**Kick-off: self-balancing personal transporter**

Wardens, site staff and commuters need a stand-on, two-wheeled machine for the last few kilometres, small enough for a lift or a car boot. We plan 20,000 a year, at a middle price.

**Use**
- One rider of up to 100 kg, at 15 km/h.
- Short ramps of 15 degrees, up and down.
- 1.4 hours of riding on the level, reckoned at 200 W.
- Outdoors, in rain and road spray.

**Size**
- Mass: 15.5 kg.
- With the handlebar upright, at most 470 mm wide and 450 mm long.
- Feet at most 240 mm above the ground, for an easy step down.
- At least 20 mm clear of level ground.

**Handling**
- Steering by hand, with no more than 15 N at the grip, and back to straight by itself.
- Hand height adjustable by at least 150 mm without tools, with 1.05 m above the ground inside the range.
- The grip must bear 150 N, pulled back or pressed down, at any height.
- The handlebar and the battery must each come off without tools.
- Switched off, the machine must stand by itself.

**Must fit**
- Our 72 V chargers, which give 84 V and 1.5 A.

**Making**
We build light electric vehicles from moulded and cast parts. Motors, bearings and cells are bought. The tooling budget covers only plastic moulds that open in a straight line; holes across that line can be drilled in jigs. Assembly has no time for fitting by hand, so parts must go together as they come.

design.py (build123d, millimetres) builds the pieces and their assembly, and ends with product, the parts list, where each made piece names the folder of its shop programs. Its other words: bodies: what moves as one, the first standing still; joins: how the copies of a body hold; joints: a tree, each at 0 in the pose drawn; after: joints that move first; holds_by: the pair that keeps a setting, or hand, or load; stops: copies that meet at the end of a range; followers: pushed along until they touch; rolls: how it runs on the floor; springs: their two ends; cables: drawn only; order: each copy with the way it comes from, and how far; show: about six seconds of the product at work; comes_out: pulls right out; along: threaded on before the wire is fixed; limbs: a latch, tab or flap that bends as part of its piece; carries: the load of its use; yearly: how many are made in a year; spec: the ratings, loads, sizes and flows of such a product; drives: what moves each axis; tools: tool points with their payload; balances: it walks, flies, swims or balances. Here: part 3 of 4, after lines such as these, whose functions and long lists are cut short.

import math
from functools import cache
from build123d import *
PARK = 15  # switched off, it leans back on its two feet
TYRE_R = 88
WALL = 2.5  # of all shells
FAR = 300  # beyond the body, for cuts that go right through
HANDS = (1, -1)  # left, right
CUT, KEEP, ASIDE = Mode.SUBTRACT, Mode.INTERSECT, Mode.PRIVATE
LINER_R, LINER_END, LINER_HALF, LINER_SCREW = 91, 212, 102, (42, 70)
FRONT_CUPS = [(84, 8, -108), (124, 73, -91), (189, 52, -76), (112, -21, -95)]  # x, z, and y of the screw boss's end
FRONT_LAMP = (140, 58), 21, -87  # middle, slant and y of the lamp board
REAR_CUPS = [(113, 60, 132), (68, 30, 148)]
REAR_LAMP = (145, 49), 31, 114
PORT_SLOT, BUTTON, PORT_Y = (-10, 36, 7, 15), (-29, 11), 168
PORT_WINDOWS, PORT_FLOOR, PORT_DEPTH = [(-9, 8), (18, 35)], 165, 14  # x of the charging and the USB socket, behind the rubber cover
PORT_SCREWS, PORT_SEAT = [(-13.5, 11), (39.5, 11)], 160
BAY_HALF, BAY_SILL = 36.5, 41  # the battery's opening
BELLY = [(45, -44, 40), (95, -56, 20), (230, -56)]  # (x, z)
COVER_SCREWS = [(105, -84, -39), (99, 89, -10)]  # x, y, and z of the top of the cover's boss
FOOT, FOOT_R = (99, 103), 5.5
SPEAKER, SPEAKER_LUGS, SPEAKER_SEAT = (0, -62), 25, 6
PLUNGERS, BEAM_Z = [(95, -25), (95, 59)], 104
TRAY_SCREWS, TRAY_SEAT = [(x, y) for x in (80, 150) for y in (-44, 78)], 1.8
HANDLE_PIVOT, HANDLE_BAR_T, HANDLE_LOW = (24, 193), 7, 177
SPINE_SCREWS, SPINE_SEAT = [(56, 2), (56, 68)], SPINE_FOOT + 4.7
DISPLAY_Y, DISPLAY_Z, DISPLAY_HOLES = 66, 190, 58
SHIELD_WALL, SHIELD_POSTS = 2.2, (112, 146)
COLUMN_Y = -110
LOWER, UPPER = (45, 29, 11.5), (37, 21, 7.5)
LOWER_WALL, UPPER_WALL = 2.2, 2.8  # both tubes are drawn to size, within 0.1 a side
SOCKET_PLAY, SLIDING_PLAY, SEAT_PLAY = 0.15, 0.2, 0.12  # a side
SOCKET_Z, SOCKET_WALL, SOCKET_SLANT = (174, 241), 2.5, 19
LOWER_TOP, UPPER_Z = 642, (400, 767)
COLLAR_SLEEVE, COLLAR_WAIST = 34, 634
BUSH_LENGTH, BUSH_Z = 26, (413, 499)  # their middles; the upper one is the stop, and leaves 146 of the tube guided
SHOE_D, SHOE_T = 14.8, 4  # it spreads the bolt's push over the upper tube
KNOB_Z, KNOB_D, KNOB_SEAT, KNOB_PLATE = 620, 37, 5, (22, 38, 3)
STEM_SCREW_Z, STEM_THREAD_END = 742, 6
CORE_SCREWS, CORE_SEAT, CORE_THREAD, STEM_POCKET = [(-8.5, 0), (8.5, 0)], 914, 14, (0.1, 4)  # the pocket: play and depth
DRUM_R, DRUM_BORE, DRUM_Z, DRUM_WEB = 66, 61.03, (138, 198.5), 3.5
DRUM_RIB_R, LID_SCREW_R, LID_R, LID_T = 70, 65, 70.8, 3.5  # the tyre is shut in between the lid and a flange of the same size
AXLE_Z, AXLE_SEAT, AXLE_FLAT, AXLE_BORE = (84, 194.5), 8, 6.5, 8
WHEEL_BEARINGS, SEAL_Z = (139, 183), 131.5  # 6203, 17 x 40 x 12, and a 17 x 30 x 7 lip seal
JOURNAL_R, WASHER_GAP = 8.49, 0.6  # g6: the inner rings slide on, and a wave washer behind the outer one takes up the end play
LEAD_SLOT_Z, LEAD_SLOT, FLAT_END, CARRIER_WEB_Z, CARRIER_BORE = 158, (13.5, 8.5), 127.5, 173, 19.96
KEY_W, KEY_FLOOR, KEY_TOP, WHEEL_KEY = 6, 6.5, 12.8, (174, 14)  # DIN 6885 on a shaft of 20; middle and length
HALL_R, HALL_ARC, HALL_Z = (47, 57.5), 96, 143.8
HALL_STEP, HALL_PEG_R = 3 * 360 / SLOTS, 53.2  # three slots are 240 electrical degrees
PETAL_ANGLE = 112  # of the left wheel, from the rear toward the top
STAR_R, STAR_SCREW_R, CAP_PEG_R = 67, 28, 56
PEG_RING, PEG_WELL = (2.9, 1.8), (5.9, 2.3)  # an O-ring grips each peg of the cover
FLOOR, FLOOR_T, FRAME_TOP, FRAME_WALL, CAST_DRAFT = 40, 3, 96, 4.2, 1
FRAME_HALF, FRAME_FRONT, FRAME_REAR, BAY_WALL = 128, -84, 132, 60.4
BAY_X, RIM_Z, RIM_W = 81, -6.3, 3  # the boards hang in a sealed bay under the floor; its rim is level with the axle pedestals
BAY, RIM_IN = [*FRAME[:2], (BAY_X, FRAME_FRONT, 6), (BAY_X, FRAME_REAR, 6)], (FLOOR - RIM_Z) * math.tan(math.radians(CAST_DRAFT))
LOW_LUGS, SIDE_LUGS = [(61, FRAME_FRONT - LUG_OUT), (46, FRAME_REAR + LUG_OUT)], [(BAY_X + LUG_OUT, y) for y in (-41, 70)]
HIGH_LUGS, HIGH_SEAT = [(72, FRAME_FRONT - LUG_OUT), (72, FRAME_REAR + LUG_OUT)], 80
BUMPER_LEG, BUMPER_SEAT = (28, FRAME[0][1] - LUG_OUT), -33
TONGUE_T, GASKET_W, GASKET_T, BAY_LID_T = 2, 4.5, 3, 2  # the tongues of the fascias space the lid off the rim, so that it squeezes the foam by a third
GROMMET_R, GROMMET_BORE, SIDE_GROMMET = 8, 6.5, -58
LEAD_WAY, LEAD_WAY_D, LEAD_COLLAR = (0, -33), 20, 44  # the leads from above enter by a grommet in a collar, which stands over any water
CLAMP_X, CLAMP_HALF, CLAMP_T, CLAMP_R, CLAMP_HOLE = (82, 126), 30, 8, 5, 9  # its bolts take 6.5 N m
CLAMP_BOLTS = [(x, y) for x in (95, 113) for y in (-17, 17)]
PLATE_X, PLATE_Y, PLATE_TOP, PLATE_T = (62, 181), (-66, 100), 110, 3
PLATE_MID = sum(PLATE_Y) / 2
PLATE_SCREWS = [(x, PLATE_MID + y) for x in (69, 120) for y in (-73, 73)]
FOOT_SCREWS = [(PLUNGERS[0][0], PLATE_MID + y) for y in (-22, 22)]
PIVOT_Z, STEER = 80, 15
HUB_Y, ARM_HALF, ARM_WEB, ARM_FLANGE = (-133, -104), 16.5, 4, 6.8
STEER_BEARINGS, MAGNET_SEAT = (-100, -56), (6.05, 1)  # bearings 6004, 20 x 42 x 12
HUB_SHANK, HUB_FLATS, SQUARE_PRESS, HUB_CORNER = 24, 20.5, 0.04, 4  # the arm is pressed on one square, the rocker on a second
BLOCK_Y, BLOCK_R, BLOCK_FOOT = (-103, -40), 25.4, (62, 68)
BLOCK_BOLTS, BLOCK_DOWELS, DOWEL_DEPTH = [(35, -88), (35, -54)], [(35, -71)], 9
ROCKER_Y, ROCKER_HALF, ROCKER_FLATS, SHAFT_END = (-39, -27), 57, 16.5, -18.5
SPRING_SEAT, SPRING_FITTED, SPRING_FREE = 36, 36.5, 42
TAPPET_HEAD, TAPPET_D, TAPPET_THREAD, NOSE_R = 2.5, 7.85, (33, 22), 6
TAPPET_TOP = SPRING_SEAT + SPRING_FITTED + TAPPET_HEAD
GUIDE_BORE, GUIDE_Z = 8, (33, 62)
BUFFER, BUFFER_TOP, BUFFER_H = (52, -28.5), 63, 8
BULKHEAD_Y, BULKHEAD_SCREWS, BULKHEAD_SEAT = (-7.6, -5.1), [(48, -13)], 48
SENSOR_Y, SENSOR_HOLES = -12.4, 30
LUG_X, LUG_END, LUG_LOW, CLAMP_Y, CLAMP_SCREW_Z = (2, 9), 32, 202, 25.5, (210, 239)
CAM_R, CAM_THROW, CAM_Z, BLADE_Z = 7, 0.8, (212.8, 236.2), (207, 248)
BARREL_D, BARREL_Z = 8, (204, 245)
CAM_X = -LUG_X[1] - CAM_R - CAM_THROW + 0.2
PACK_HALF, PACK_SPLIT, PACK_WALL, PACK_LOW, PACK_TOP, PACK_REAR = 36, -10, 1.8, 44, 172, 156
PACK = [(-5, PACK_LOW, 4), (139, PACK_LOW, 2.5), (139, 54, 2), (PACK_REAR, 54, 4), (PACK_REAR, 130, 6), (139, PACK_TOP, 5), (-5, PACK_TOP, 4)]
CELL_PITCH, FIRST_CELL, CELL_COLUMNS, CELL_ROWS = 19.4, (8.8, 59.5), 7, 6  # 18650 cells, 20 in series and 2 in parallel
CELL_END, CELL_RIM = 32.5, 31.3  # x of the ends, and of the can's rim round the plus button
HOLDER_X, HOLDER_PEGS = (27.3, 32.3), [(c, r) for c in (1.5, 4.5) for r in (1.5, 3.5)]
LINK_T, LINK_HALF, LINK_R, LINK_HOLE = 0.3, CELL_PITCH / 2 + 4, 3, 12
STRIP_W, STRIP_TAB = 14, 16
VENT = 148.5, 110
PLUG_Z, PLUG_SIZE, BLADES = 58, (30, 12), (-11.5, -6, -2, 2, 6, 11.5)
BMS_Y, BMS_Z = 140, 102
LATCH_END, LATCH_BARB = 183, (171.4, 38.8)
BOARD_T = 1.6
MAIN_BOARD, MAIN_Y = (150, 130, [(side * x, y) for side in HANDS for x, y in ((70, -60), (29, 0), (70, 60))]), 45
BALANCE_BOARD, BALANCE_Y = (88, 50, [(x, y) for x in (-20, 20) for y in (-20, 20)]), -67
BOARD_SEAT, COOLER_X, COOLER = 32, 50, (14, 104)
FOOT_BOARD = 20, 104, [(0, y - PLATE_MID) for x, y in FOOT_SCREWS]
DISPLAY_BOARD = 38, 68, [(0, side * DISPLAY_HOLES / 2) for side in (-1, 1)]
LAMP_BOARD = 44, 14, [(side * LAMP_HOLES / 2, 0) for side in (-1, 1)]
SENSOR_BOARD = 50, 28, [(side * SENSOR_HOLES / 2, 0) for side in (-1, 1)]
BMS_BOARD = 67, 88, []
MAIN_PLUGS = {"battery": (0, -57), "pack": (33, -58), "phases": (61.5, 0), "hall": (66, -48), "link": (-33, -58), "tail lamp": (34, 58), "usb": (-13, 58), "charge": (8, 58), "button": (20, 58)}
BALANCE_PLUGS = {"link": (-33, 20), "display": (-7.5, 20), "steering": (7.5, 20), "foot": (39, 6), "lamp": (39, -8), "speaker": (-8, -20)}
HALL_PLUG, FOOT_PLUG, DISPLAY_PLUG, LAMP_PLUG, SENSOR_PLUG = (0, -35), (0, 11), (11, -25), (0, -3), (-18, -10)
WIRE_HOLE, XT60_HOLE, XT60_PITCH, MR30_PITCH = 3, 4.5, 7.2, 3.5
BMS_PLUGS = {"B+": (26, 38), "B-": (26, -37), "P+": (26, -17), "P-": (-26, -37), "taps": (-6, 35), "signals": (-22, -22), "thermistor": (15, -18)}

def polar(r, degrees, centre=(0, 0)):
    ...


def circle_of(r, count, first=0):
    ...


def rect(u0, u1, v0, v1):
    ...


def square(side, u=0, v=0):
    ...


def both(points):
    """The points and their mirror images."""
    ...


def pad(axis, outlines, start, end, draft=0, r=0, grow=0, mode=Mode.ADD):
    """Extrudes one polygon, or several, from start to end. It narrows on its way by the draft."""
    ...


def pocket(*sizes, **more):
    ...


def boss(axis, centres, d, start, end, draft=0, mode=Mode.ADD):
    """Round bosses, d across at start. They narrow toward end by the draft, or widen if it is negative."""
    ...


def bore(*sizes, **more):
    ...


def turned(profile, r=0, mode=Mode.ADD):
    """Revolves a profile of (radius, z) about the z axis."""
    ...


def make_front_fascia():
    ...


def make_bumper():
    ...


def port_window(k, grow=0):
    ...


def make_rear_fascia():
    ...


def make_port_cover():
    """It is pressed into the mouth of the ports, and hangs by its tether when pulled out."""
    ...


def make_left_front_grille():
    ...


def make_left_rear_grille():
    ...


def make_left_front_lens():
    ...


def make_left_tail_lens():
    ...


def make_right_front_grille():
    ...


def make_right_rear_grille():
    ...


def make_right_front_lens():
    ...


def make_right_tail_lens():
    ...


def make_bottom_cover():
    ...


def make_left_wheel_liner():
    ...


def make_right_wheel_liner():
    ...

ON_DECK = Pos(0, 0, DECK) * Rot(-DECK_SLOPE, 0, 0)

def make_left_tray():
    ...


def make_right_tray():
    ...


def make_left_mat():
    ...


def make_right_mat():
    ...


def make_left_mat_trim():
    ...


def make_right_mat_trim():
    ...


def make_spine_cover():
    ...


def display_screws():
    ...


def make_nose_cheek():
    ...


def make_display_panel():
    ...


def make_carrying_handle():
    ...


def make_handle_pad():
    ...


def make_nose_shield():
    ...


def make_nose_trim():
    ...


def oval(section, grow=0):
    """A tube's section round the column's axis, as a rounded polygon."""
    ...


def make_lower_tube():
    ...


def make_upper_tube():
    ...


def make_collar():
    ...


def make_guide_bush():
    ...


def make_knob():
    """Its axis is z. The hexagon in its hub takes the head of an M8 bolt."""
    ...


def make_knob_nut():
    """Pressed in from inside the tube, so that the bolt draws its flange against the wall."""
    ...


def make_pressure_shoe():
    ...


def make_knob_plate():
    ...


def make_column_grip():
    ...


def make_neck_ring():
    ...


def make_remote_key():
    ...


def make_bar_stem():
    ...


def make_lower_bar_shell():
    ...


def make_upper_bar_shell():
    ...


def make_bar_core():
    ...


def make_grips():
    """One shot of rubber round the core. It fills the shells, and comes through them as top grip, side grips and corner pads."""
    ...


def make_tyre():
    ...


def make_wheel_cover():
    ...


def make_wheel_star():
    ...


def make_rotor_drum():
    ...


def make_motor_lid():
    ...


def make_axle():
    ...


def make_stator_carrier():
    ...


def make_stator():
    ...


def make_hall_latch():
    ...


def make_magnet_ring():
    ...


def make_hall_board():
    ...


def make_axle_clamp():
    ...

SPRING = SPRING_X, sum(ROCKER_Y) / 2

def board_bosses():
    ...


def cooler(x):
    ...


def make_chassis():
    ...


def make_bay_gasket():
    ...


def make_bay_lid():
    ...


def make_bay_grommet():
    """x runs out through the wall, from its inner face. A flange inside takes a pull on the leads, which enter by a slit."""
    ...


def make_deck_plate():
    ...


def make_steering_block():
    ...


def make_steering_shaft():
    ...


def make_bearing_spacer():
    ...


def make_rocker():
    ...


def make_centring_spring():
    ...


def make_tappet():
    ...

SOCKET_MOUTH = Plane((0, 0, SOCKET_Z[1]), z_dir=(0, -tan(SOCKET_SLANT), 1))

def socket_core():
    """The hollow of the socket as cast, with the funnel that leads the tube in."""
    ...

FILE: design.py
@cache
def arm_casting():
    """Sized from the column's axis: hub, H-section neck, slit socket and its lugs."""
    front, rear = (y - COLUMN_Y for y in HUB_Y)
    floor = SOCKET_Z[0] - 4
    with BuildPart() as arm:
        for end in (front, 16):
            pad("y", both([(ARM_HALF, PIVOT_Z - ARM_HALF, ARM_HALF - 0.01), (ARM_HALF, floor + 3)]), 0, end, 1.5)
        pad("x", [(front, 60), (front, 112, 40), (-15.5, 158, 40), (-15.5, floor + 3), (15.5, floor + 3), (15.5, 146, 20), (rear, 106, 10), (rear, 60)], -20, 20, mode=KEEP)
        for end in (front, 16):
            pocket("y", both([(ARM_HALF - ARM_FLANGE, PIVOT_Z + 14.2, 1.2), (ARM_HALF - ARM_FLANGE, floor, 4)]), end, math.copysign(ARM_WEB / 2, end), 2)
        boss("y", [(0, PIVOT_Z)], 31.4, 0, STEER_BEARINGS[0] - COLUMN_Y - 1, 2)
        boss("y", [(0, PIVOT_Z)], 27, rear, STEER_BEARINGS[0] - COLUMN_Y, 2)  # it bears on the inner ring only
        with BuildPart():
            pad("z", oval(LOWER, SOCKET_WALL), floor, SOCKET_Z[1] + 20)
            pad("y", rect(-LUG_X[1], LUG_X[1], LUG_LOW, SOCKET_Z[1] + 20), 14, LUG_END, 1)
            pad("x", [(-20, floor + 0.8), (0, floor), (40, floor + 1.6), (40, 270), (-20, 270)], -30, 30, mode=KEEP)
        split(bisect_by=SOCKET_MOUTH, keep=Keep.BOTTOM)
        add(socket_core(), mode=CUT)
        pocket("y", rect(-LUG_X[0], LUG_X[0], SOCKET_Z[0] + 12, 270), LUG_END, 8, 1.5, r=1.9)
        for end in (front, 16):
            pocket("y", square(HUB_FLATS - 0.7, 0, PIVOT_Z), end, 0, 1.5, r=HUB_CORNER)
    return arm.part


def make_steering_arm():
    with BuildPart() as arm:
        add(arm_casting())
        pocket("z", oval(LOWER, SOCKET_PLAY), SOCKET_Z[0], 270)
        pocket("y", square(HUB_FLATS - SQUARE_PRESS, 0, PIVOT_Z), -30, 30, r=HUB_CORNER)
        bore("y", [(0, z) for z in SHIELD_POSTS], 4, -5, 5)
        bore("x", [(CLAMP_Y, z) for z in CLAMP_SCREW_Z], 5.5, -12, 12)
    return arm.part


@cache
def lever_casting():
    """Sized from its barrel pin. Shut, the cam stands just past centre and the blade lies on the lugs."""
    middle, inside = sum(CAM_Z) / 2, LUG_END - CLAMP_Y + 0.05
    blade = [(-2, inside, 1), (31, inside, 1.5), (33, inside + 5.5, 1.5), (-2, inside + 4.5, 2.5)]
    with BuildPart() as lever:
        for cam, tip in zip(CAM_Z, BLADE_Z):
            boss("z", [polar(CAM_THROW, -8)], 2 * CAM_R, middle, cam, 1)
            pad("z", blade, middle, tip, 1)
            pad("z", [(-5, 3), (4, 3), (5, inside + 2), (-1.5, inside + 3.5)], middle, cam, 1)
        for cam in CAM_Z:
            bore("z", [(0, 0)], 7.6, cam, middle, 2)
    return lever.part


def make_clamp_lever():
    with BuildPart() as lever:
        add(lever_casting())
        bore("z", [(0, 0)], BARREL_D + 0.06, *CAM_Z)
    return lever.part


def make_barrel_pin():
    with BuildPart() as pin:
        boss("z", [(0, 0)], BARREL_D, *BARREL_Z)
        chamfer(pin.edges().filter_by(GeomType.CIRCLE), 0.5)
        bore("x", [(0, z) for z in CLAMP_SCREW_Z], 5, -5, 5)
    return pin.part


def socket_screws():
    return both([(PLUG_SIZE[0] / 2 + 4.5, PLUG_Z)])


def make_bulkhead():
    """It carries the battery's socket and the steering sensor, and stops the battery."""
    (front, back), (x, y) = BULKHEAD_Y, BULKHEAD_SCREWS[0]
    posts = [(u, PIVOT_Z + v) for u, v in SENSOR_BOARD[2]]
    with BuildPart() as wall:
        pad("y", both([(x + 6.2, BULKHEAD_SEAT, 0), (x + 6.2, 58), (22, 94)]), back, front, r=2)
        for hand in (1, -1):
            pad("y", rect(hand * x - 6, hand * x + 6, BULKHEAD_SEAT, BULKHEAD_SEAT + 2.5), front, y - 5.5, 0.5)
        pocket("z", [[(u - 2.4, y - 6), (u + 2.4, y - 6), (u + 2.2, y + 2.2, 2), (u - 2.2, y + 2.2, 2)] for u in (x, -x)], BULKHEAD_SEAT - 1, BULKHEAD_SEAT + 3)
        boss("y", posts + socket_screws(), 6, front, SENSOR_Y, 1)
        bore("y", posts, 1.9, SENSOR_Y, back, 0.5)
        bore("y", socket_screws(), 2.5, SENSOR_Y, back, 0.5)
        pocket("y", plug_section(0.2), front, back)
    return wall.part


# ---------------------------------------------------------------- battery


def plug_section(grow=0):
    return [(*p, 1.5 + grow) for p in rect(-PLUG_SIZE[0] / 2 - grow, PLUG_SIZE[0] / 2 + grow, PLUG_Z - PLUG_SIZE[1] / 2 - grow, PLUG_Z + PLUG_SIZE[1] / 2 + grow)]


def cell_place(column, row):
    return FIRST_CELL[0] + column * CELL_PITCH, FIRST_CELL[1] + row * CELL_PITCH


def cell_pairs():
    """Column and lower row of each parallel pair, in the order of the series. The plug takes the first pair's place."""
    return [(c if row % 4 == 0 else CELL_COLUMNS - 1 - c, row) for row in range(0, CELL_ROWS, 2) for c in range(CELL_COLUMNS)][1:]


def cells():
    return [(*cell_place(c, row + up), k % 2) for k, (c, row) in enumerate(cell_pairs()) for up in (0, 1)]


def pack_outside(hand):
    return pad("x", PACK, PACK_SPLIT, hand * PACK_HALF, 0.5, mode=ASIDE)

def pack_half(hand):
    wall, reach = hand * (PACK_HALF - PACK_WALL), BMS_BOARD[1] / 2 + 0.75
    with BuildPart() as room:
        pad("x", PACK, PACK_SPLIT, wall, 0.5, grow=-PACK_WALL)
        slot = [rect(BMS_Y + y - 0.55, BMS_Y + y + 0.55, PACK[2][1], BMS_Z + reach + 0.55) for y in (-0.7, BOARD_T + 0.7)]
        stops = [rect(BMS_Y - 1, BMS_Y + BOARD_T + 1, BMS_Z + low, BMS_Z + high) for low, high in ((-reach - 3, 0.55 - reach), (reach - 0.55, reach + 0.55))]
        pocket("x", slot + stops, wall, wall - hand * 2.5)  # the protection board stands in these
        # Ribs and pegs hold the cell holders, and leave 1.4 over the links for the tap leads.
        pegs = [cell_place(*peg) for peg in HOLDER_PEGS]
        pocket("x", [rect(a[0], b[0], a[1] - 0.55, a[1] + 0.55) for a, b in zip(pegs[:2], pegs[2:])], wall, hand * (HOLDER_X[1] + 0.1))
        bore("x", pegs, 5.9, wall, hand * (HOLDER_X[0] + 1), 0.6)
        boss("x", pegs, 3.5, wall, hand * (HOLDER_X[0] + 1), -0.6)
    with BuildPart() as half:
        add(pack_outside(hand))
        add(room.part, mode=CUT)
        pocket("y", plug_section(0.05), -8, 0)
        if hand > 0:
            (barb, tip), root = LATCH_BARB, PACK[1][0] - 1.5
            arm = [(root, PACK_LOW + 0.4), (barb - 8, PACK_LOW + 0.4), (barb - 2, tip), (barb - 0.55, tip), (barb, BAY_SILL), (barb, PACK_LOW + 0.4), (LATCH_END, PACK_LOW + 0.4, 1), (LATCH_END, PACK_LOW + 3.2, 1), (root, PACK_LOW + 3.2)]
            pad("x", arm, PACK_SPLIT, -PACK_SPLIT, 0.5)
        else:
            bore("x", [VENT], 5, wall, -PACK_HALF)
    return half.part


def make_pack_case():
    return pack_half(1)


def make_pack_lid():
    return pack_half(-1)


@cache
def pack_face(depth=0):
    """The battery's black end, crowned, a little proud of the spine."""
    side = [(120, 190), (133.5, 190), (155, 161, 100), (188.5, 77, 14), (174.5, 28), (120, 28)]
    with BuildPart() as body:
        pad("x", side, -BAY_HALF, BAY_HALF, grow=-depth)
    return body.part


def make_pack_cover():
    with BuildPart() as room:
        add(pack_face(WALL))
        pocket("y", [rect(-26, 6, z - 0.6, z + 0.6) for z in (62, 92, 122)], PACK_REAR, 190, -0.5)  # ribs, welded to the case
    with BuildPart() as cover:
        add(pack_face())
        notch = [(11, BAY_SILL + 0.5), (11, 53, 2)]
        pad("y", both([*notch[::-1], (BAY_HALF - 0.4, BAY_SILL + 0.5, 2), (BAY_HALF - 0.4, HANDLE_LOW - 2, 2)]), 130, FAR, mode=KEEP)
        add(room.part, mode=CUT)
    return cover.part


def holder_outside(hand):
    first, last = cell_place(0, 0), cell_place(CELL_COLUMNS - 1, CELL_ROWS - 1)
    corner, ends = cell_place(0.5, 1.5), [hand * x for x in HOLDER_X]
    with BuildPart() as plate:
        pad("x", rect(first[0] - 11.2, last[0] + 11, first[1] - 12, last[1] + 12), *ends, 0.6, r=9)
        pocket("x", rect(-20, corner[0] - 1.5, 20, corner[1] - 1.5), *ends, -0.6, r=4)  # it passes the plug
    return plate.part


def cell_holder(hand):
    """Each cell is led in from the inner face. A plus end stops on a lip, which covers the can's rim and keeps the link off it."""
    inner, outer = (hand * x for x in HOLDER_X)
    plus = [c for c in cells() if c[2] == (hand < 0)]
    with BuildPart() as holder:
        add(holder_outside(hand))
        bore("x", cells(), 19, inner, inner + hand, 20)
        bore("x", plus, 18.4, inner, hand * CELL_RIM, 0.6)
        bore("x", plus, 10, inner, outer, 0.6)
        bore("x", [c for c in cells() if c not in plus], 18.4, inner, outer, 0.6)
        bore("x", [cell_place(c + 0.5, r + 0.5) for c in range(CELL_COLUMNS - 1) for r in range(CELL_ROWS - 1) if c or r > 1], 6.2, inner, outer, 1)
    return holder.part


def make_left_cell_holder():
    return cell_holder(1)


def make_right_cell_holder():
    return cell_holder(-1)


def make_cell_link():
    with BuildPart() as link:
        pad("z", rect(-LINK_HALF, LINK_HALF, -LINK_HALF, LINK_HALF), 0, LINK_T, r=LINK_R)
        bore("z", [(0, 0)], LINK_HOLE, 0, LINK_T)
    return link.part


def turn_outline():
    return rect(-STRIP_W / 2, STRIP_W / 2, -4, 3 * CELL_PITCH + 4)


def end_outline():
    """Its tab reaches past the holder, and takes the lead."""
    half = STRIP_W / 2
    return [(half, -LINK_HALF), (half, LINK_HALF), (-STRIP_TAB, LINK_HALF), (-STRIP_TAB, 3), (-half, 3), (-half, -LINK_HALF)]


def strip(outline):
    with BuildPart() as tape:
        pad("z", outline, 0, LINK_T, r=LINK_R)
    return tape.part


def make_turn_strip():
    return strip(turn_outline())


def make_end_strip():
    return strip(end_outline())


# ---------------------------------------------------------------- boards, bare


def board(length, width, holes, d=3.2, leads=(), lead_d=WIRE_HOLE):
    with BuildPart() as laminate:
        pad("z", rect(-length / 2, length / 2, -width / 2, width / 2), 0, BOARD_T, r=1)
        for places, size in ((holes, d), (leads, lead_d)):
            if places:
                bore("z", places, size, 0, BOARD_T)
    return laminate.part


def make_main_board():
    x, y = MAIN_PLUGS["battery"]
    return board(*MAIN_BOARD, leads=[(x + side * XT60_PITCH / 2, y) for side in HANDS], lead_d=XT60_HOLE)


def make_balance_board():
    return board(*BALANCE_BOARD)


def make_foot_board():
    return board(*FOOT_BOARD)


def make_display_board():
    return board(*DISPLAY_BOARD)


def make_lamp_board():
    return board(*LAMP_BOARD, 2.5)


def make_steering_sensor_board():
    return board(*SENSOR_BOARD, 2.5)


def make_protection_board():
    return board(*BMS_BOARD, leads=[BMS_PLUGS[name] for name in ("B+", "B-", "P+", "P-")])


# ---------------------------------------------------------------- bought parts


@cache
def screw(d, length, head_d, head_h, socket=0):
    """A screw with its head on z = 0 and its shank toward -z."""
    with BuildPart() as part:
        turned([(0, -length), (0.38 * d, -length), (d / 2, 0.12 * d - length), (d / 2, 0), (head_d / 2, 0), (head_d / 2, head_h, head_h / (8 if socket else 1.8)), (0, head_h)])
        pocket("z", circle_of(socket / math.sqrt(3), 6) if socket else rect(-0.45 * d, 0.45 * d, -0.1 * d, 0.1 * d), head_h, head_h / 2)
    return part.part


def countersunk_screw(d, length):
    with BuildPart() as part:
        turned([(0, -length), (0.4 * d, -length), (d / 2, 0.1 * d - length), (d / 2, -0.62 * d), (1.12 * d, 0), (0, 0)])
        pocket("z", circle_of(0.36 * d, 6), 0, -0.45 * d)
    return part.part


def hexagon(flats, height, hole=0, shank=None):
    """A nut, or with a shank (d, length) a bolt."""
    with BuildPart() as part:
        pad("z", circle_of(flats / math.sqrt(3), 6), 0, height)
        boss("z", [(0, 0)], shank[0], 0, -shank[1]) if shank else bore("z", [(0, 0)], hole, 0, height)
    return part.part


@cache
def ring(bore_d, outer_d, height):
    with BuildPart() as part:
        turned(rect(bore_d / 2, outer_d / 2, 0, height))
    return part.part


def stepped(*steps):
    """Round steps (d, from, to) along z."""
    with BuildPart() as part:
        for d, start, end in steps:
            boss("z", [(0, 0)], d, start, end)
    return part.part


def parallel_key(length):
    with BuildPart() as part:
        pad("y", rect(-KEY_W / 2, KEY_W / 2, -length / 2, length / 2), -KEY_FLOOR, -KEY_FLOOR - KEY_W, r=KEY_W / 2 - 0.01)
    return part.part


def make_loudspeaker():
    with BuildPart() as speaker:
        add(stepped((40, 0, SPEAKER_SEAT + 1), (22, SPEAKER_SEAT + 1, 14)))
        pad("z", rect(-SPEAKER_LUGS - 4, SPEAKER_LUGS + 4, -4, 4), SPEAKER_SEAT, SPEAKER_SEAT + 1, r=3)
        bore("z", both([(SPEAKER_LUGS, 0)]), 2.6, 0, 14)
    return speaker.part


def make_rest_foot():
    with BuildPart() as foot:
        tip = (FOOT[1] * math.sin(math.radians(PARK)) - TYRE_R + FOOT_R) / math.cos(math.radians(PARK)) - FOOT_R - BELLY[-1][1]
        turned([(0, tip), (FOOT_R, tip, FOOT_R - 0.01), (FOOT_R, 0), (2.05, 0), (2.05, WALL + 0.2), (2.7, WALL + 0.2), (1.5, WALL + 3), (0, WALL + 3)])
    return foot.part


def make_battery_socket():
    with BuildPart() as socket:
        pad("y", plug_section(), BULKHEAD_Y[1] - 0.1, -24)
        pad("y", rect(-23.5, 23.5, PLUG_Z - 4, PLUG_Z + 4), SENSOR_Y, SENSOR_Y - 2.5, r=3)
        bore("y", socket_screws(), 3.2, SENSOR_Y, SENSOR_Y - 2.5)
        pad("y", [rect(x - 0.4, x + 0.4, PLUG_Z - 3.5, PLUG_Z + 3.5) for x in BLADES], BULKHEAD_Y[1] - 0.1, 3)
    return socket.part


def make_battery_plug():
    with BuildPart() as plug:
        pad("y", plug_section(), PACK[0][0] + 0.3, 12)
        pad("y", plug_section(2), PACK[0][0] + PACK_WALL + 0.3, PACK[0][0] + PACK_WALL + 2.3)
        pocket("y", [rect(x - 0.38, x + 0.38, PLUG_Z - 3.7, PLUG_Z + 3.7) for x in BLADES], PACK[0][0], 4)  # its contacts grip the blades
    return plug.part


def port_socket(k, mouth, r):
    """It stands in its window, and is screwed on by a lug."""
    x, z = sum(PORT_WINDOWS[k]) / 2, PORT_SCREWS[k][1]
    with BuildPart() as socket:
        pad("y", port_window(k, -0.1), PORT_FLOOR - 0.2, PORT_FLOOR - PORT_DEPTH)
        pad("y", rect(*sorted((x, PORT_SCREWS[k][0] + math.copysign(3, x))), z - 3, z + 3), PORT_SEAT, PORT_SEAT - 1.5, r=2.5)
        bore("y", [PORT_SCREWS[k]], 2.6, PORT_SEAT, PORT_SEAT - 1.5)
        pocket("y", rect(x - mouth[0] / 2, x + mouth[0] / 2, z - mouth[1] / 2, z + mouth[1] / 2), PORT_FLOOR, PORT_FLOOR - 10, r=r)
    return socket.part


def make_usb_socket():
    return port_socket(1, (12.5, 5.1), 0.3)  # USB type A


def make_charging_socket():
    return port_socket(0, (14, 4.6), 2)  # the contacts lie deep in a flat shroud


def make_lead_grommet():
    r, low, high = LEAD_WAY_D / 2 + 0.5, FLOOR - FLOOR_T, LEAD_COLLAR
    with BuildPart() as grommet:
        turned([(5.25, low - 1.5), (r + 1.5, low - 1.5), (r + 1.5, low), (r, low), (r, high), (r + 1.5, high), (r + 1.5, high + 1.5), (5.25, high + 1.5)])
    return grommet.part


def make_cell_thermistor():
    y, z = cell_place(CELL_COLUMNS - 1, 2)
    with BuildPart() as sensor:
        pad("x", rect(y + 8, y + 11, z - 3, z + 3), -4, 4, r=0.5)
        bore("x", [(y, z)], 18.44, -4, 4)
    return sensor.part


def make_lead_bush():
    with BuildPart() as bush:
        turned([(3.5, -2), (5.5, -2), (5.5, 0), (AXLE_BORE / 2 + 0.1, 0), (AXLE_BORE / 2 + 0.1, 10), (3.5, 10)])
    return bush.part


def make_slot_sleeve():
    length, width = LEAD_SLOT
    slot = rect(-width / 2, width / 2, -length / 2, length / 2)
    with BuildPart() as sleeve:
        pad("y", slot, -AXLE_BORE / 2, -11, r=width / 2 - 0.01, grow=0.1)
        pocket("y", slot, -AXLE_BORE / 2, -11, r=width / 2 - 0.01, grow=-0.75)
    return sleeve.part


def make_circlip():
    with BuildPart() as clip:
        turned(rect(18.75, 22.2, 0, 1.75))
        pocket("z", rect(-6, 6, 10, 30), 0, 1.75)
    return clip.part


def make_thermal_pad():
    with BuildPart() as sheet:
        pad("z", cooler(0), 0, 1, r=1)
    return sheet.part


def make_lock_nut():
    with BuildPart() as nut:
        add(hexagon(10, 5.2, 6))
        turned([(3, 5.2), (4.7, 5.2), (4, 7), (3, 7)])
    return nut.part


# ---------------------------------------------------------------- places

UP, DOWN, FORE, AFT, LEFT, RIGHT = (0, 0, 1), (0, 0, -1), (0, -1, 0), (0, 1, 0), (1, 0, 0), (-1, 0, 0)
BODY = Pos(0, 0, TYRE_R) * Rot(-PARK, 0, 0)
COLUMN = BODY * Pos(0, COLUMN_Y, 0)
PIVOT = BODY * Location(Plane((0, 0, PIVOT_Z), x_dir=LEFT, z_dir=AFT))
MATS = BODY * ON_DECK
AXLES = [BODY * Location(Plane((0, 0, 0), x_dir=(0, hand, 0), z_dir=(hand, 0, 0))) for hand in HANDS]
WHEELS = [axle * Rot(0, 0, PETAL_ANGLE) for axle in AXLES]
DECKS = [BODY, BODY * Pos(0, 2 * PLATE_MID, 0) * Rot(0, 0, 180)]
KNOB_Y = UPPER[1] / 2 + SHOE_T + 16 - KNOB_SEAT
CLAMP_LOW = -AXLE_FLAT - CLAMP_T
LAMPS = [(hand, lamp) for lamp in (FRONT_LAMP, REAR_LAMP) for hand in HANDS]


def facing(point, way, frame=BODY, across=None):
    """The place at a point of the frame whose z axis points that way."""
    return frame * Location(Plane(point, x_dir=across, z_dir=way))


def upright(points, z, way=UP):
    return [facing((x, y, z), way) for x, y in points]


def inward(y):
    return FORE if y > 0 else AFT


def in_wall(x, y, angle):
    """The place of a grommet in the bay's wall at (x, y), whose outside faces that way."""
    return BODY * Pos(x, y, 0) * Rot(0, 0, angle) * Pos(-RIM_IN - RIM_W - 0.1, 0, 0)


GROMMETS = [*(in_wall(hand * BAY_X, y, 90 - 90 * hand) for y in (0, SIDE_GROMMET) for hand in HANDS), in_wall(0, FRAME_REAR, 90)]


def behind(points, depth):
    return [facing((x, y - math.copysign(depth, y), z), inward(y)) for x, z, y in points]


def lamp_place(hand, lamp):
    (x, z), slant, y = lamp
    along = polar(1, slant)
    return facing((hand * x, y - math.copysign(BOARD_T, y), z), (0, y, 0), across=(hand * along[0], 0, along[1]))


def on_cells(column, row, hand):
    return facing((hand * CELL_END, *cell_place(column, row)), (hand, 0, 0), across=(0, hand, 0))


def cell_joints(turning):
    """Each pair is joined to the next at its plus end: side by side by a link, round a turn by a strip."""
    pairs = cell_pairs()
    return [(k, a, b, -1 if k % 2 else 1) for k, (a, b) in enumerate(zip(pairs, pairs[1:])) if (a[0] == b[0]) == turning]


MAIN, BALANCE = (BODY * Pos(0, y, BOARD_SEAT) * Rot(0, 180, 0) for y in (MAIN_Y, BALANCE_Y))
FOOT_BOARDS = [deck * Pos(PLUNGERS[0][0], PLATE_MID, FRAME_TOP - BOARD_T) for deck in DECKS]
DISPLAY = BODY * Pos(0, DISPLAY_Y, DISPLAY_Z - BOARD_T)
SENSOR, BMS = facing((0, SENSOR_Y, PIVOT_Z), FORE, across=LEFT), facing((0, BMS_Y, BMS_Z), AFT, across=RIGHT)

if __name__ == "__main__":
    bolt, m5, m4, m4_long, m3 = screw(8, 25, 13, 8, 6), screw(5, 16, 8.5, 5, 4), screw(4, 10, 8, 3.1), screw(4, 16, 8, 3.1), screw(3, 8, 5.6, 2.4)
    m4_medium, core_screw, grommet, latch, tappet, lock_nut, bush = screw(4, 12, 8, 3.1), screw(6, 25, 10, 6, 5), make_bay_grommet(), make_hall_latch(), make_tappet(), make_lock_nut(), make_guide_bush()
    shield_screw, fitting_screw, small_screw, lid_screw = screw(3.5, 13, 6.6, 2.9), screw(2.9, 9.5, 5.5, 2.4), screw(2.2, 6.5, 4.2, 1.8), countersunk_screw(4, 12)
    axle, carrier, stator, magnets, drum, lid, tyre = make_axle(), make_stator_carrier(), make_stator(), make_magnet_ring(), make_rotor_drum(), make_motor_lid(), make_tyre()
    hall, star, wheel_cover, clamp, plate = make_hall_board(), make_wheel_star(), make_wheel_cover(), make_axle_clamp(), make_deck_plate()
    wheel_key, foot_board, lamp_board, foot, spring, thermal_pad = parallel_key(WHEEL_KEY[1]), make_foot_board(), make_lamp_board(), make_rest_foot(), make_centring_spring(), make_thermal_pad()
    link, turn_strip, end_strip, cell = make_cell_link(), make_turn_strip(), make_end_strip(), stepped((18.4, 0, CELL_END + CELL_RIM), (6.6, CELL_END + CELL_RIM, 2 * CELL_END))
    tray_screw, peg_ring, lead_bush, slot_sleeve = screw(4, 10, 7.6, 2.2, 2.5), Torus(sum(PEG_RING) / 2, PEG_RING[1] / 2), make_lead_bush(), make_slot_sleeve()
    buffer, dowel, clamp_screw, liner_screw = stepped((10, 0, BUFFER_H), (4, 0, -8)), stepped((5, 0, 14)), screw(5, 30, 8.5, 5, 4), screw(2.9, 6.5, 5.5, 2.4)
    assembly = Compound(children=[
        BODY * make_chassis(),  # Chassis-1
        *[deck * plate for deck in DECKS],  # Deck plate
        *[p * m5 for p in upright(both(PLATE_SCREWS), FRAME_TOP + 4)],  # Deck screw, thread lock
        AXLES[0] * make_left_wheel_liner(),  # Left wheel liner-1
        AXLES[1] * make_right_wheel_liner(),  # Right wheel liner-1
        *[a * Pos(*p, FRAME_HALF + 2.2) * liner_screw for a in AXLES for p in both([LINER_SCREW])],  # Liner screw
        *[a * axle for a in AXLES],  # Axle
        *[a * Pos(0, 0, AXLE_Z[0]) * lead_bush for a in AXLES],  # Lead bush
        *[a * Pos(0, 0, LEAD_SLOT_Z) * slot_sleeve for a in AXLES],  # Slot sleeve
        *[a * Pos(0, 0, WHEEL_KEY[0]) * wheel_key for a in AXLES],  # Stator key
        *[a * carrier for a in AXLES],  # Stator carrier
        *[a * stator for a in AXLES],  # Stator
        *[a * Pos(0, 0, HALL_Z) * hall for a in AXLES],  # Hall board
        *[a * Rot(0, 0, k * HALL_STEP) * latch for a in AXLES for k in (-1, 0, 1)],  # Hall latch
        *[a * Pos(0, 0, WHEEL_BEARINGS[1] - WASHER_GAP) * ring(17.3, 23, WASHER_GAP) for a in AXLES],  # Wave washer
        *[a * Pos(0, 0, z) * ring(17, 24.4, 12) for a in AXLES for z in WHEEL_BEARINGS],  # Wheel bearing inner ring
        *[w * Pos(0, 0, z) * ring(24.5, 40, 12) for w in WHEELS for z in WHEEL_BEARINGS],  # Wheel bearing outer ring
        *[w * drum for w in WHEELS],  # Rotor drum
        *[w * magnets for w in WHEELS],  # Magnet ring
        *[w * lid for w in WHEELS],  # Motor lid
        *[w * Pos(0, 0, SEAL_Z) * ring(17, 30.1, 7) for w in WHEELS],  # Shaft seal
        *[facing((*p, DRUM_Z[0] - LID_T), DOWN, w) * lid_screw for w in WHEELS for p in circle_of(LID_SCREW_R, 6)],  # Lid screw
        *[w * tyre for w in WHEELS],  # Tyre
        *[w * star for w in WHEELS],  # Wheel star
        *[w * Pos(*p, DRUM_Z[1] + 2) * m3 for w in WHEELS for p in circle_of(STAR_SCREW_R, 5, 36)],  # Star screw
        *[w * Pos(*p, DRUM_Z[1] + PEG_WELL[1] - PEG_RING[1] / 2) * peg_ring for w in WHEELS for p in circle_of(CAP_PEG_R, 5, 36)],  # Peg ring
        *[w * wheel_cover for w in WHEELS],  # Wheel cover
        *[BODY * Pos(0, 0, CLAMP_LOW) * Rot(0, 0, a) * clamp for a in (0, 180)],  # Axle clamp
        *[p * bolt for p in upright(both(CLAMP_BOLTS), CLAMP_LOW, DOWN)],  # Axle bolt, thread lock
        MAIN * make_main_board(),  # Main board-1
        BALANCE * make_balance_board(),  # Balance board-1
        *[BODY * Pos(hand * COOLER_X, 0, BOARD_SEAT) * thermal_pad for hand in HANDS],  # Thermal pad
        *[p * m3 for p in upright(board_bosses(), BOARD_SEAT - BOARD_T, DOWN)],  # Board screw
        *[p * foot_board for p in FOOT_BOARDS],  # Foot board
        *[p * m3 for p in upright(both(FOOT_SCREWS), FRAME_TOP - BOARD_T, DOWN)],  # Foot board screw
        *[p * grommet for p in GROMMETS],  # Bay grommet
        BODY * Pos(*LEAD_WAY, 0) * make_lead_grommet(),  # Lead grommet-1
        BODY * Pos(0, 0, RIM_Z - TONGUE_T) * make_bay_gasket(),  # Bay gasket-1
        BODY * make_bay_lid(),  # Bay lid-1
        *[p * m4_medium for p in upright(both(LOW_LUGS + SIDE_LUGS), RIM_Z - TONGUE_T - BAY_LID_T - 1, DOWN)],  # Bay screw
        BODY * make_bottom_cover(),  # Bottom cover-1
        *[facing((x, y, top - WALL), DOWN) * m4_medium for x, y, top in both(COVER_SCREWS)],  # Bottom screw
        *[p * foot for p in upright(both([FOOT]), BELLY[-1][1])],  # Rest foot
        BODY * Pos(*SPEAKER, BELLY[0][1] + WALL) * make_loudspeaker(),  # Loudspeaker-1
        *[p * small_screw for p in upright(both([(SPEAKER_LUGS, SPEAKER[1])]), BELLY[0][1] + WALL + SPEAKER_SEAT + 1)],  # Speaker screw
        BODY * make_front_fascia(),  # Front fascia-1
        BODY * make_bumper(),  # Bumper-1
        BODY * make_left_front_grille(),  # Left front grille-1
        BODY * make_right_front_grille(),  # Right front grille-1
        BODY * make_left_front_lens(),  # Left front lens-1
        BODY * make_right_front_lens(),  # Right front lens-1
        BODY * make_rear_fascia(),  # Rear fascia-1
        BODY * make_left_rear_grille(),  # Left rear grille-1
        BODY * make_right_rear_grille(),  # Right rear grille-1
        BODY * make_left_tail_lens(),  # Left tail lens-1
        BODY * make_right_tail_lens(),  # Right tail lens-1
        *[p * fitting_screw for p in behind(both(FRONT_CUPS) + both(REAR_CUPS), 2)],  # Grille screw
        *[lamp_place(*lamp) * lamp_board for lamp in LAMPS],  # Lamp board
        *[facing((*p, 0), DOWN, lamp_place(*lamp)) * small_screw for lamp in LAMPS for p in LAMP_BOARD[2]],  # Lamp screw
        *[p * m4 for p in upright(both(HIGH_LUGS[:1]) + both(HIGH_LUGS[1:]), HIGH_SEAT + TONGUE_T)],  # Shell screw
        *[p * m4 for p in upright(both([BUMPER_LEG]), BUMPER_SEAT - TONGUE_T, DOWN)],  # Bumper screw
        facing((BUTTON[0], PORT_Y, BUTTON[1]), AFT) * stepped((10, 0, 1), (7, 1, 2), (8, 0, -8), (6.5, -8, -13)),  # Power button-1
        facing((BUTTON[0], PORT_Y - 3, BUTTON[1]), FORE) * hexagon(13, 4, 8),  # Button nut-1
        BODY * make_charging_socket(),  # Charging socket-1
        BODY * make_usb_socket(),  # USB socket-1
        *[facing((x, PORT_SEAT - 1.5, z), FORE) * small_screw for x, z in PORT_SCREWS],  # Port screw
        BODY * make_port_cover(),  # Port cover-1
        BODY * make_left_tray(),  # Left tray-1
        BODY * make_right_tray(),  # Right tray-1
        *[p * tray_screw for p in upright(both(TRAY_SCREWS), PLATE_TOP + TRAY_SEAT)],  # Tray screw
        MATS * make_left_mat(),  # Left mat-1
        MATS * make_right_mat(),  # Right mat-1
        MATS * make_left_mat_trim(),  # Left mat trim-1
        MATS * make_right_mat_trim(),  # Right mat trim-1
        BODY * make_spine_cover(),  # Spine cover-1
        *[p * m4_long for p in upright(both(SPINE_SCREWS), SPINE_SEAT)],  # Spine screw
        BODY * make_nose_cheek(),  # Nose cheek-1
        BODY * make_display_panel(),  # Display panel-1
        DISPLAY * make_display_board(),  # Display board-1
        *[p * fitting_screw for p in upright(display_screws(), DISPLAY_Z - BOARD_T, DOWN)],  # Display screw
        BODY * make_carrying_handle(),  # Carrying handle-1
        BODY * make_handle_pad(),  # Handle pad-1
        facing((0, *HANDLE_PIVOT), LEFT) * Pos(0, 0, -37.5) * stepped((5, 0, 75)),  # Handle pin-1
        BODY * Pos(0, 0, PIVOT_Z) * make_steering_block(),  # Steering block-1
        *[p * bolt for p in upright(both(BLOCK_BOLTS), BLOCK_FOOT[1])],  # Block bolt, thread lock
        *[p * dowel for p in upright(both(BLOCK_DOWELS), BLOCK_FOOT[0] - 8)],  # Block dowel
        *[PIVOT * Pos(0, 0, y) * ring(27.1, 42, 12) for y in STEER_BEARINGS],  # Steering bearing outer ring
        *[PIVOT * Pos(0, 0, y) * ring(20, 27, 12) for y in STEER_BEARINGS],  # Steering bearing inner ring
        PIVOT * Pos(0, 0, STEER_BEARINGS[1] + 12.05) * make_circlip(),  # Circlip-1
        PIVOT * make_steering_shaft(),  # Steering shaft-1
        PIVOT * Pos(0, 0, STEER_BEARINGS[0] + 12) * make_bearing_spacer(),  # Bearing spacer-1
        PIVOT * Pos(0, 0, ROCKER_Y[0]) * make_rocker(),  # Rocker-1
        PIVOT * Pos(0, 0, ROCKER_Y[1]) * hexagon(24, 8, 16),  # Shaft nut, thread lock-1
        PIVOT * Pos(0, 0, SHAFT_END - MAGNET_SEAT[1]) * stepped((6, 0, 3)),  # Steering magnet-1
        *[p * spring for p in upright(both([SPRING]), SPRING_SEAT)],  # Centring spring
        *[p * tappet for p in upright(both([SPRING]), 0)],  # Tappet
        *[p * ring(6.4, 12, 1.6) for p in upright(both([SPRING]), GUIDE_Z[0], DOWN)],  # Tappet washer
        *[p * lock_nut for p in upright(both([SPRING]), GUIDE_Z[0] - 1.6, DOWN)],  # Tappet nut
        *[p * buffer for p in upright(both([BUFFER]), BUFFER_TOP - BUFFER_H)],  # Buffer
        BODY * make_bulkhead(),  # Bulkhead-1
        *[p * m4 for p in upright(both(BULKHEAD_SCREWS), BULKHEAD_SEAT + 2.5)],  # Bulkhead screw
        SENSOR * make_steering_sensor_board(),  # Steering sensor board-1
        *[facing((x, SENSOR_Y - BOARD_T, PIVOT_Z), FORE) * small_screw for x, _ in SENSOR_BOARD[2]],  # Sensor screw
        BODY * make_battery_socket(),  # Battery socket-1
        *[facing((x, SENSOR_Y - 2.5, z), FORE) * fitting_screw for x, z in socket_screws()],  # Socket screw
        COLUMN * make_steering_arm(),  # Steering arm-1
        BODY * make_nose_shield(),  # Nose shield-1
        BODY * make_nose_trim(),  # Nose trim-1
        *[facing((0, ARM_WEB / 2, z), AFT, COLUMN) * shield_screw for z in SHIELD_POSTS],  # Shield screw
        COLUMN * Pos(CAM_X, CLAMP_Y, 0) * make_clamp_lever(),  # Clamp lever-1
        COLUMN * Pos(CAM_X, CLAMP_Y, 0) * make_barrel_pin(),  # Barrel pin-1
        *[facing((LUG_X[1] - 0.1, CLAMP_Y, z), LEFT, COLUMN) * clamp_screw for z in CLAMP_SCREW_Z],  # Clamp screw
        COLUMN * make_lower_tube(),  # Lower tube-1
        COLUMN * make_column_grip(),  # Column grip-1
        COLUMN * make_collar(),  # Collar-1
        facing((0, LOWER[1] / 2 - LOWER_WALL, KNOB_Z), AFT, COLUMN) * make_knob_nut(),  # Knob nut-1
        facing((0, UPPER[1] / 2, KNOB_Z), AFT, COLUMN) * make_pressure_shoe(),  # Pressure shoe-1
        facing((0, LOWER[1] / 2, KNOB_Z), AFT, COLUMN, LEFT) * make_knob_plate(),  # Knob plate-1
        facing((0, KNOB_Y, KNOB_Z), AFT, COLUMN, LEFT) * make_knob(),  # Knob-1
        facing((0, KNOB_Y + KNOB_SEAT, KNOB_Z), AFT, COLUMN, LEFT) * hexagon(13, 5.3, shank=(8, 16)),  # Knob bolt-1
        COLUMN * make_upper_tube(),  # Upper tube-1
        *[COLUMN * Pos(0, 0, z) * bush for z in BUSH_Z],  # Guide bush
        *[facing((-20, 0, z), LEFT, COLUMN) * stepped((4, 0, 40)) for z in BUSH_Z],  # Bush pin
        COLUMN * Pos(0, 0, UPPER_Z[1]) * make_neck_ring(),  # Neck ring-1
        COLUMN * make_bar_stem(),  # Bar stem-1
        facing((-UPPER[0] / 2, 0, STEM_SCREW_Z), RIGHT, COLUMN) * screw(5, 10, 9.5, 2.75, 3),  # Stem screw-1
        COLUMN * make_bar_core(),  # Bar core-1
        *[COLUMN * Pos(*p, CORE_SEAT) * core_screw for p in CORE_SCREWS],  # Core screw
        COLUMN * make_grips(),  # Grips-1
        COLUMN * make_lower_bar_shell(),  # Lower bar shell-1
        COLUMN * make_upper_bar_shell(),  # Upper bar shell-1
        COLUMN * make_remote_key(),  # Remote key-1
        BODY * make_pack_case(),  # Pack case-1
        BODY * make_pack_lid(),  # Pack lid-1
        BODY * make_pack_cover(),  # Pack cover-1
        BODY * make_battery_plug(),  # Battery plug-1
        BMS * make_protection_board(),  # Protection board-1

        BODY * make_left_cell_holder(),  # Left cell holder-1
        BODY * make_right_cell_holder(),  # Right cell holder-1
        facing((-PACK_HALF, *VENT), RIGHT) * stepped((10, 0, 0.2)),  # Pack vent-1
        *[facing((CELL_END if back else -CELL_END, y, z), RIGHT if back else LEFT) * cell for y, z, back in cells()],  # Cell
        BODY * make_cell_thermistor(),  # Cell thermistor-1
        *[on_cells((a[0] + b[0]) / 2, a[1] + 0.5, hand) * link for k, a, b, hand in cell_joints(False)],  # Cell link
        *[on_cells(*a, hand) * turn_strip for k, a, b, hand in cell_joints(True)],  # Turn strip
        *[on_cells(c, r + 0.5, -1) * Rot(0, 0, turn) * end_strip for (c, r), turn in ((cell_pairs()[0], 180), (cell_pairs()[-1], 0))],  # End strip
    ])


# ---------------------------------------------------------------- the product


def point(x, y, z):
    return [round(v, 3) for v in (BODY * Pos(x, y, z)).position]


def way(*vector):
    return [round(v, 5) for v in (Rot(-PARK, 0, 0) * Pos(*vector)).position]


def copies(name, *numbers):
    """Copies 1 to n, or those from one number to another."""
    return [f"{name}-{k}" for k in range(numbers[0] if len(numbers) > 1 else 1, numbers[-1] + 1)]


def one(*names):
    return [f"{name}-1" for name in names]


def put(what, direction=None, travel=60):
    step = {"put": [what] if isinstance(what, str) else what}
    return {**step, "from": way(*direction), "travel": travel} if direction else step


def put_by(what, *moves):
    return {**put(what), "path": [way(*move) for move in moves]}


def group(name, *steps):
    return {"group": name, "steps": list(steps)}


def lead(d, colour, *points, body="frame"):
    """A cable through points of the body, smooth at each."""
    p = [Vector(*q) for q in points]
    heads = [(b - a).normalized() for a, b in zip(p[:1] + p, p[1:] + p[-1:])]
    return {"d": d, "finish": f"{colour} rubber", "through": [[body, point(*q), way(*h)] for q, h in zip(p, heads)]}


def cores(count, *points, body="frame"):
    """A bundle of thin wires: plus, minus and the signals."""
    places = zip(("red", "black", "white", "yellow", "blue"), circle_of(0.9, count, 20))
    return [lead(1.1, colour, *((x + u, y + 0.7 * v, z + 0.7 * v) for x, y, z in points), body=body) for colour, (u, v) in places]


def leaving(board, x, y, free=12):
    """A lead's end on a board, and a point so far off its top, or off its back."""
    return [tuple((BODY.inverse() * board * Pos(x, y, z + BOARD_T * (free > 0))).position) for z in (0, free)]


def on_main(plug, hand=-1):
    return leaving(MAIN, -hand * MAIN_PLUGS[plug][0], MAIN_PLUGS[plug][1])


def on_balance(plug, hand=-1):
    return leaving(BALANCE, -hand * BALANCE_PLUGS[plug][0], BALANCE_PLUGS[plug][1])


def through_axle(hand, side, up, lane):
    """One of four leads, from the bay through the axle's bore, out by its slot and into the notch of the stator carrier. It stays clear of the turning lid."""
    y, z, wide = 1.35 * side, 1.35 * up, 1.4 * up
    way = [(73, y, z), (82, y, z), (116, y, z), (147, y, z), (155.4 + wide / 2, y, z - 2.6), (158.7 + wide, y, -10.5), (157.8 + wide / 3, (y + lane) / 2, -19.5), (153, lane, -26.4), (149, lane, -30.8)]
    return [(hand * x, y, z) for x, y, z in way]


def motor_leads(hand):
    (x, _), leads = MAIN_PLUGS["phases"], []
    for k, (colour, side, up, lane) in enumerate((("yellow", -1, 1, -6.5), ("green", -1, -1, -3.5), ("blue", 1, 1, 4))):
        pin = MAIN_Y + (k - 1) * MR30_PITCH
        bay = [(x, pin, BOARD_SEAT - BOARD_T), (x, pin, 15), (x - 1, pin - 6, 4), (58 + k, 26, up), (58 + k, 13, up), (64, 3.6 + side, up)]
        leads.append(lead(2.2, colour, *((hand * u, v, w) for u, v, w in bay), *through_axle(hand, side, up, lane), (hand * 148, lane, -39.6)))
    pads = leaving(AXLES[hand < 0] * Pos(0, 0, HALL_Z), *HALL_PLUG, 1)[0]
    return [*leads, lead(2.6, "grey", *on_main("hall", hand), (hand * 64, -2, 9), (hand * 66, 0.8, 0.8), *through_axle(hand, 1, -1, 0.3), pads)]


def by_floor(x, y):
    """Down through the grommet in the floor, so far off its middle."""
    return [(LEAD_WAY[0] + x, LEAD_WAY[1] + y, z) for z in (LEAD_COLLAR + 3, FLOOR, FLOOR - 7)]


def by_side(hand, y, z):
    """Inward through a side grommet."""
    return [(hand * x, SIDE_GROMMET + y, z) for x in (86, 79, 72)]


def by_rear(z):
    return [(0, FRAME_REAR + y, z) for y in (3, -3, -9)]


def bms_end(pad_name):
    return leaving(BMS, *BMS_PLUGS[pad_name], -1)[0]


def under_cells(x):
    """Along the floor of the pack, and up round the last cell."""
    last = cell_place(CELL_COLUMNS - 1, 0)
    return [(x, 32, 48.1), (x, 116, 48.1), *((x, *polar(11.4, angle, last)) for angle in (-90, -60, -30))]


def made(material, finish, *names, **more):
    return {name: {"folder": name.lower().replace(" ", "_"), "material": material, "finish": finish, **more} for name in names}


def sides(*names):
    return [f"{side} {name}" for name in names for side in ("Left", "Right")]


def bought(name, *pieces, **more):
    return {piece: {"bought": name, **more} for piece in pieces}


def wheel_body(k):
    names = ("Rotor drum", "Magnet ring", "Motor lid", "Shaft seal", "Tyre", "Wheel star", "Wheel cover")
    return [*(f"{name}-{k}" for name in names), *copies("Wheel bearing outer ring", 2 * k - 1, 2 * k), *copies("Lid screw", 6 * k - 5, 6 * k), *copies("Star screw", 5 * k - 4, 5 * k),
            *copies("Peg ring", 5 * k - 4, 5 * k)]


def wheel_joins(k):
    inner, outer = 2 * k - 1, 2 * k
    return [[f"Stator carrier-{k}", f"Axle-{k}", "press"], [f"Stator-{k}", f"Stator carrier-{k}", "press"], [f"Hall board-{k}", f"Stator-{k}", "glue"],
            *([latch, f"{name}-{k}", how] for latch in copies("Hall latch", 3 * k - 2, 3 * k) for name, how in (("Hall board", "solder"), ("Stator", "glue"))),
            [f"Magnet ring-{k}", f"Rotor drum-{k}", "glue"], [f"Tyre-{k}", f"Rotor drum-{k}", "press"], [f"Shaft seal-{k}", f"Motor lid-{k}", "press"],
            [f"Wheel bearing outer ring-{inner}", f"Motor lid-{k}", "press"], [f"Wheel bearing outer ring-{outer}", f"Rotor drum-{k}", "press"],
            *([o_ring, f"{name}-{k}", "press"] for o_ring in copies("Peg ring", 5 * k - 4, 5 * k) for name in ("Wheel star", "Wheel cover")),
            [f"Lead bush-{k}", f"Axle-{k}", "press"], [f"Slot sleeve-{k}", f"Axle-{k}", "press"], [f"Axle-{k}", f"Axle clamp-{k}", "clamp"]]


def wheel_steps(k, hand):
    out, back = (hand, 0, 0), (-hand, 0, 0)
    bearing = lambda n: [f"Wheel bearing outer ring-{n}", f"Wheel bearing inner ring-{n}"]
    return group(f"drive {k}", put(f"Axle-{k}"), put(f"Stator key-{k}", DOWN, 10), put(f"Stator carrier-{k}", out), put(f"Slot sleeve-{k}", DOWN, 10), put(f"Stator-{k}", out),
                 put(copies("Hall latch", 3 * k - 2, 3 * k), back, 15), put(f"Hall board-{k}", back, 70), put(f"Wave washer-{k}", out, 15),
                 group(f"rotor {k}", put(f"Rotor drum-{k}"), put(bearing(2 * k), back, 70), put(f"Magnet ring-{k}", back), put(f"Tyre-{k}", back, 75)), put(f"@rotor {k}", out, 70),
                 group(f"lid {k}", put(f"Motor lid-{k}"), put(bearing(2 * k - 1), out, 20), put(f"Shaft seal-{k}", back, 15)), put(f"@lid {k}", back, 80),
                 put(copies("Lid screw", 6 * k - 5, 6 * k), back, 20), put(f"Lead bush-{k}", back, 15),
                 group(f"star {k}", put(f"Wheel star-{k}"), put(copies("Peg ring", 5 * k - 4, 5 * k), back, 10)), put(f"@star {k}", out, 20),
                 put(copies("Star screw", 5 * k - 4, 5 * k), out, 20), put(f"Wheel cover-{k}", out, 20))


def lamp_steps(k, side, end, lens):
    toward, number = (AFT, k) if end == "front" else (FORE, k + 2)
    return [group(f"{side} {end} lamp", put(f"{side} {end} grille-1"), put(f"{side} {lens} lens-1", tuple(-v for v in toward), 50), put(f"Lamp board-{number}", toward, 40),
                  put(copies("Lamp screw", 2 * number - 1, 2 * number), toward, 20)), put(f"@{side} {end} lamp", toward, 140)]


def cell_welds():
    pair = lambda k: copies("Cell", 2 * k + 1, 2 * k + 2)
    metal = [(f"{name}-{n + 1}", pair(k) + pair(k + 1)) for name, turning in (("Cell link", False), ("Turn strip", True)) for n, (k, *_) in enumerate(cell_joints(turning))]
    return [[strap, c, "weld"] for strap, welded in [*metal, ("End strip-1", pair(0)), ("End strip-2", pair(19))] for c in welded]


def straps(hand):
    found = [f"{name}-{n + 1}" for name, turning in (("Cell link", False), ("Turn strip", True)) for n, joint in enumerate(cell_joints(turning)) if joint[3] == hand]
    return found + copies("End strip", 2) * (hand < 0)


WHITE, BLACK, GLOSS, BLUE, ALLOY = "white paint", "#2b2b29 plastic", "#141416 plastic", "#58c8e6 plastic", "aluminium A380"
TELESCOPE = (-76, LOWER_TOP - COLLAR_SLEEVE - BUSH_Z[1] - BUSH_LENGTH / 2)
TAPPET_STROKE = TAPPET_TOP - TAPPET_HEAD - GUIDE_Z[1]
LEVER_OPEN, HANDLE_UP, LATCH_LIFT, KNOB_LOOSE, KNOB_OUT = 165, 90, 5, 720, 2900
RIDER_KG, HAND_N = 100, 150
MOTOR = "frameless outrunner motor 122 x 36, 27 slots and 30 magnets, 72 V 500 W"

product = {
    "name": "Self-balancing personal transporter",
    "yearly": 20000,
    "pieces": {
        **made(ALLOY, "aluminium", "Chassis", "Deck plate", "Rotor drum", "Motor lid", "Stator carrier", "Steering block"),
        **made("aluminium A356", "aluminium", "Bar core"),
        **made(ALLOY, "#2b2b29 paint", "Steering arm", "Clamp lever"),
        **made(ALLOY, WHITE, "Carrying handle"),
        **made("alloy steel 42CrMo4", "zinc steel", "Axle", "Steering shaft"),
        **made("aluminium 6061-T6", "aluminium", "Bearing spacer", "Bar stem"),
        **made("stainless steel 303", "stainless steel", "Barrel pin"),
        **made("structural steel S355", "zinc steel", "Axle clamp", "Pressure shoe"),
        **made("bolt steel 23MnB4", "zinc steel", "Tappet"),
        **made("cold-heading steel C10C", "blackened steel", "Knob nut"),
        **made("steel DC01", "steel", "Cell link", "Turn strip", "End strip"),  # the strip is bought nickel-plated
        **made("sintered steel", "steel", "Rocker"),
        **made("spring steel", "steel", "Centring spring"),
        **made("aluminium 6061-T6", "#1c1c1e anodised", "Lower tube", "Upper tube"),
        **made("PC-ABS", WHITE, "Front fascia", "Rear fascia", "Spine cover", "Lower bar shell", "Upper bar shell", "Wheel cover"),
        **made("PC-ABS", BLACK, "Nose shield", "Nose cheek", "Wheel star", "Knob plate", *sides("front grille", "rear grille", "tray")),
        **made("PP", BLACK, "Bumper", "Bottom cover", *sides("wheel liner")),
        **made("PC", GLOSS, "Display panel", "Handle pad"),
        **made("PC", "#33343a plastic", *sides("front lens")),
        **made("PC", "#8c1418 plastic", *sides("tail lens")),
        **made("PC", BLUE, "Nose trim", "Neck ring"),
        **made("ABS", "chrome", *sides("mat trim")),
        **made("PC-ABS V0", BLACK, "Pack case", "Pack lid", "Bay lid", *sides("cell holder")),
        **made("PC-ABS V0", GLOSS, "Pack cover"),
        **made("PA6-GF30 V0", BLACK, "Bulkhead"),
        **made("PA6-GF30", BLACK, "Knob", "Collar"),
        **made("acetal (POM)", BLACK, "Guide bush"),
        **made("rubber NR", "black rubber", "Tyre"),
        **made("rubber EPDM", "black rubber", "Bay grommet", "Port cover", *sides("mat")),
        **made("foam", "black rubber", "Bay gasket"),  # closed-cell EPDM, self-adhesive on one side
        **made("TPE", BLACK, "Grips"),
        **made("TPE", "#5a5a58 plastic", "Column grip"),
        **made("FR4", "green plastic", "Main board", "Balance board", "Hall board", "Foot board", "Display board", "Lamp board", "Steering sensor board", "Protection board"),
        **bought(MOTOR, "Stator", finish="copper", material="electrical steel M270-35A", grams=1300),
        **bought(MOTOR, "Magnet ring", finish="steel", material="steel", grams=530),
        **bought("BEARING 6203", "Wheel bearing inner ring", "Wheel bearing outer ring"),
        **bought("BEARING 6004", "Steering bearing inner ring", "Steering bearing outer ring"),
        **bought("radial lip seal 17 x 30 x 7", "Shaft seal", finish="black rubber", material="rubber NBR", grams=6),
        **bought("circlip DIN 472 42 x 1.75", "Circlip", finish="blackened steel", material="spring steel", grams=5, flexible=True),
        **bought("parallel key DIN 6885 A 6 x 6 x 14", "Stator key", finish="steel", material="steel C45", grams=4),
        **bought("wave washer 17.3 x 23 x 0.25, 1.6 high when free", "Wave washer", finish="blackened steel", material="spring steel", grams=0.4, flexible=True),
        **bought("Hall latch SS41F in TO-92S, 5 V", "Hall latch", finish=BLACK, material="PBT-GF30", grams=0.1),
        **bought("split rubber grommet for a 20 hole in a 7 wall", "Lead grommet", finish="black rubber", material="rubber EPDM", grams=3),
        **bought("self-adhesive vent 10, a membrane on a polyester carrier", "Pack vent", finish="white plastic", material="PET", grams=0.05),
        **bought("rubber cable bush 7 x 8 x 10 with flange", "Lead bush", finish="black rubber", material="rubber EPDM", grams=0.3),
        **bought("silicone sleeve 10 x 12, 7 long, which takes the slot's shape", "Slot sleeve", finish="grey rubber", material="silicone", grams=0.3),
        **bought("rubber buffer 10 x 8 with M4 stud", "Buffer", finish="black rubber", material="rubber NR", grams=3, threads=[{"male": True, "d": 4, "pitch": 0.7, "from": [0, 0, 0], "to": [0, 0, -8]}]),
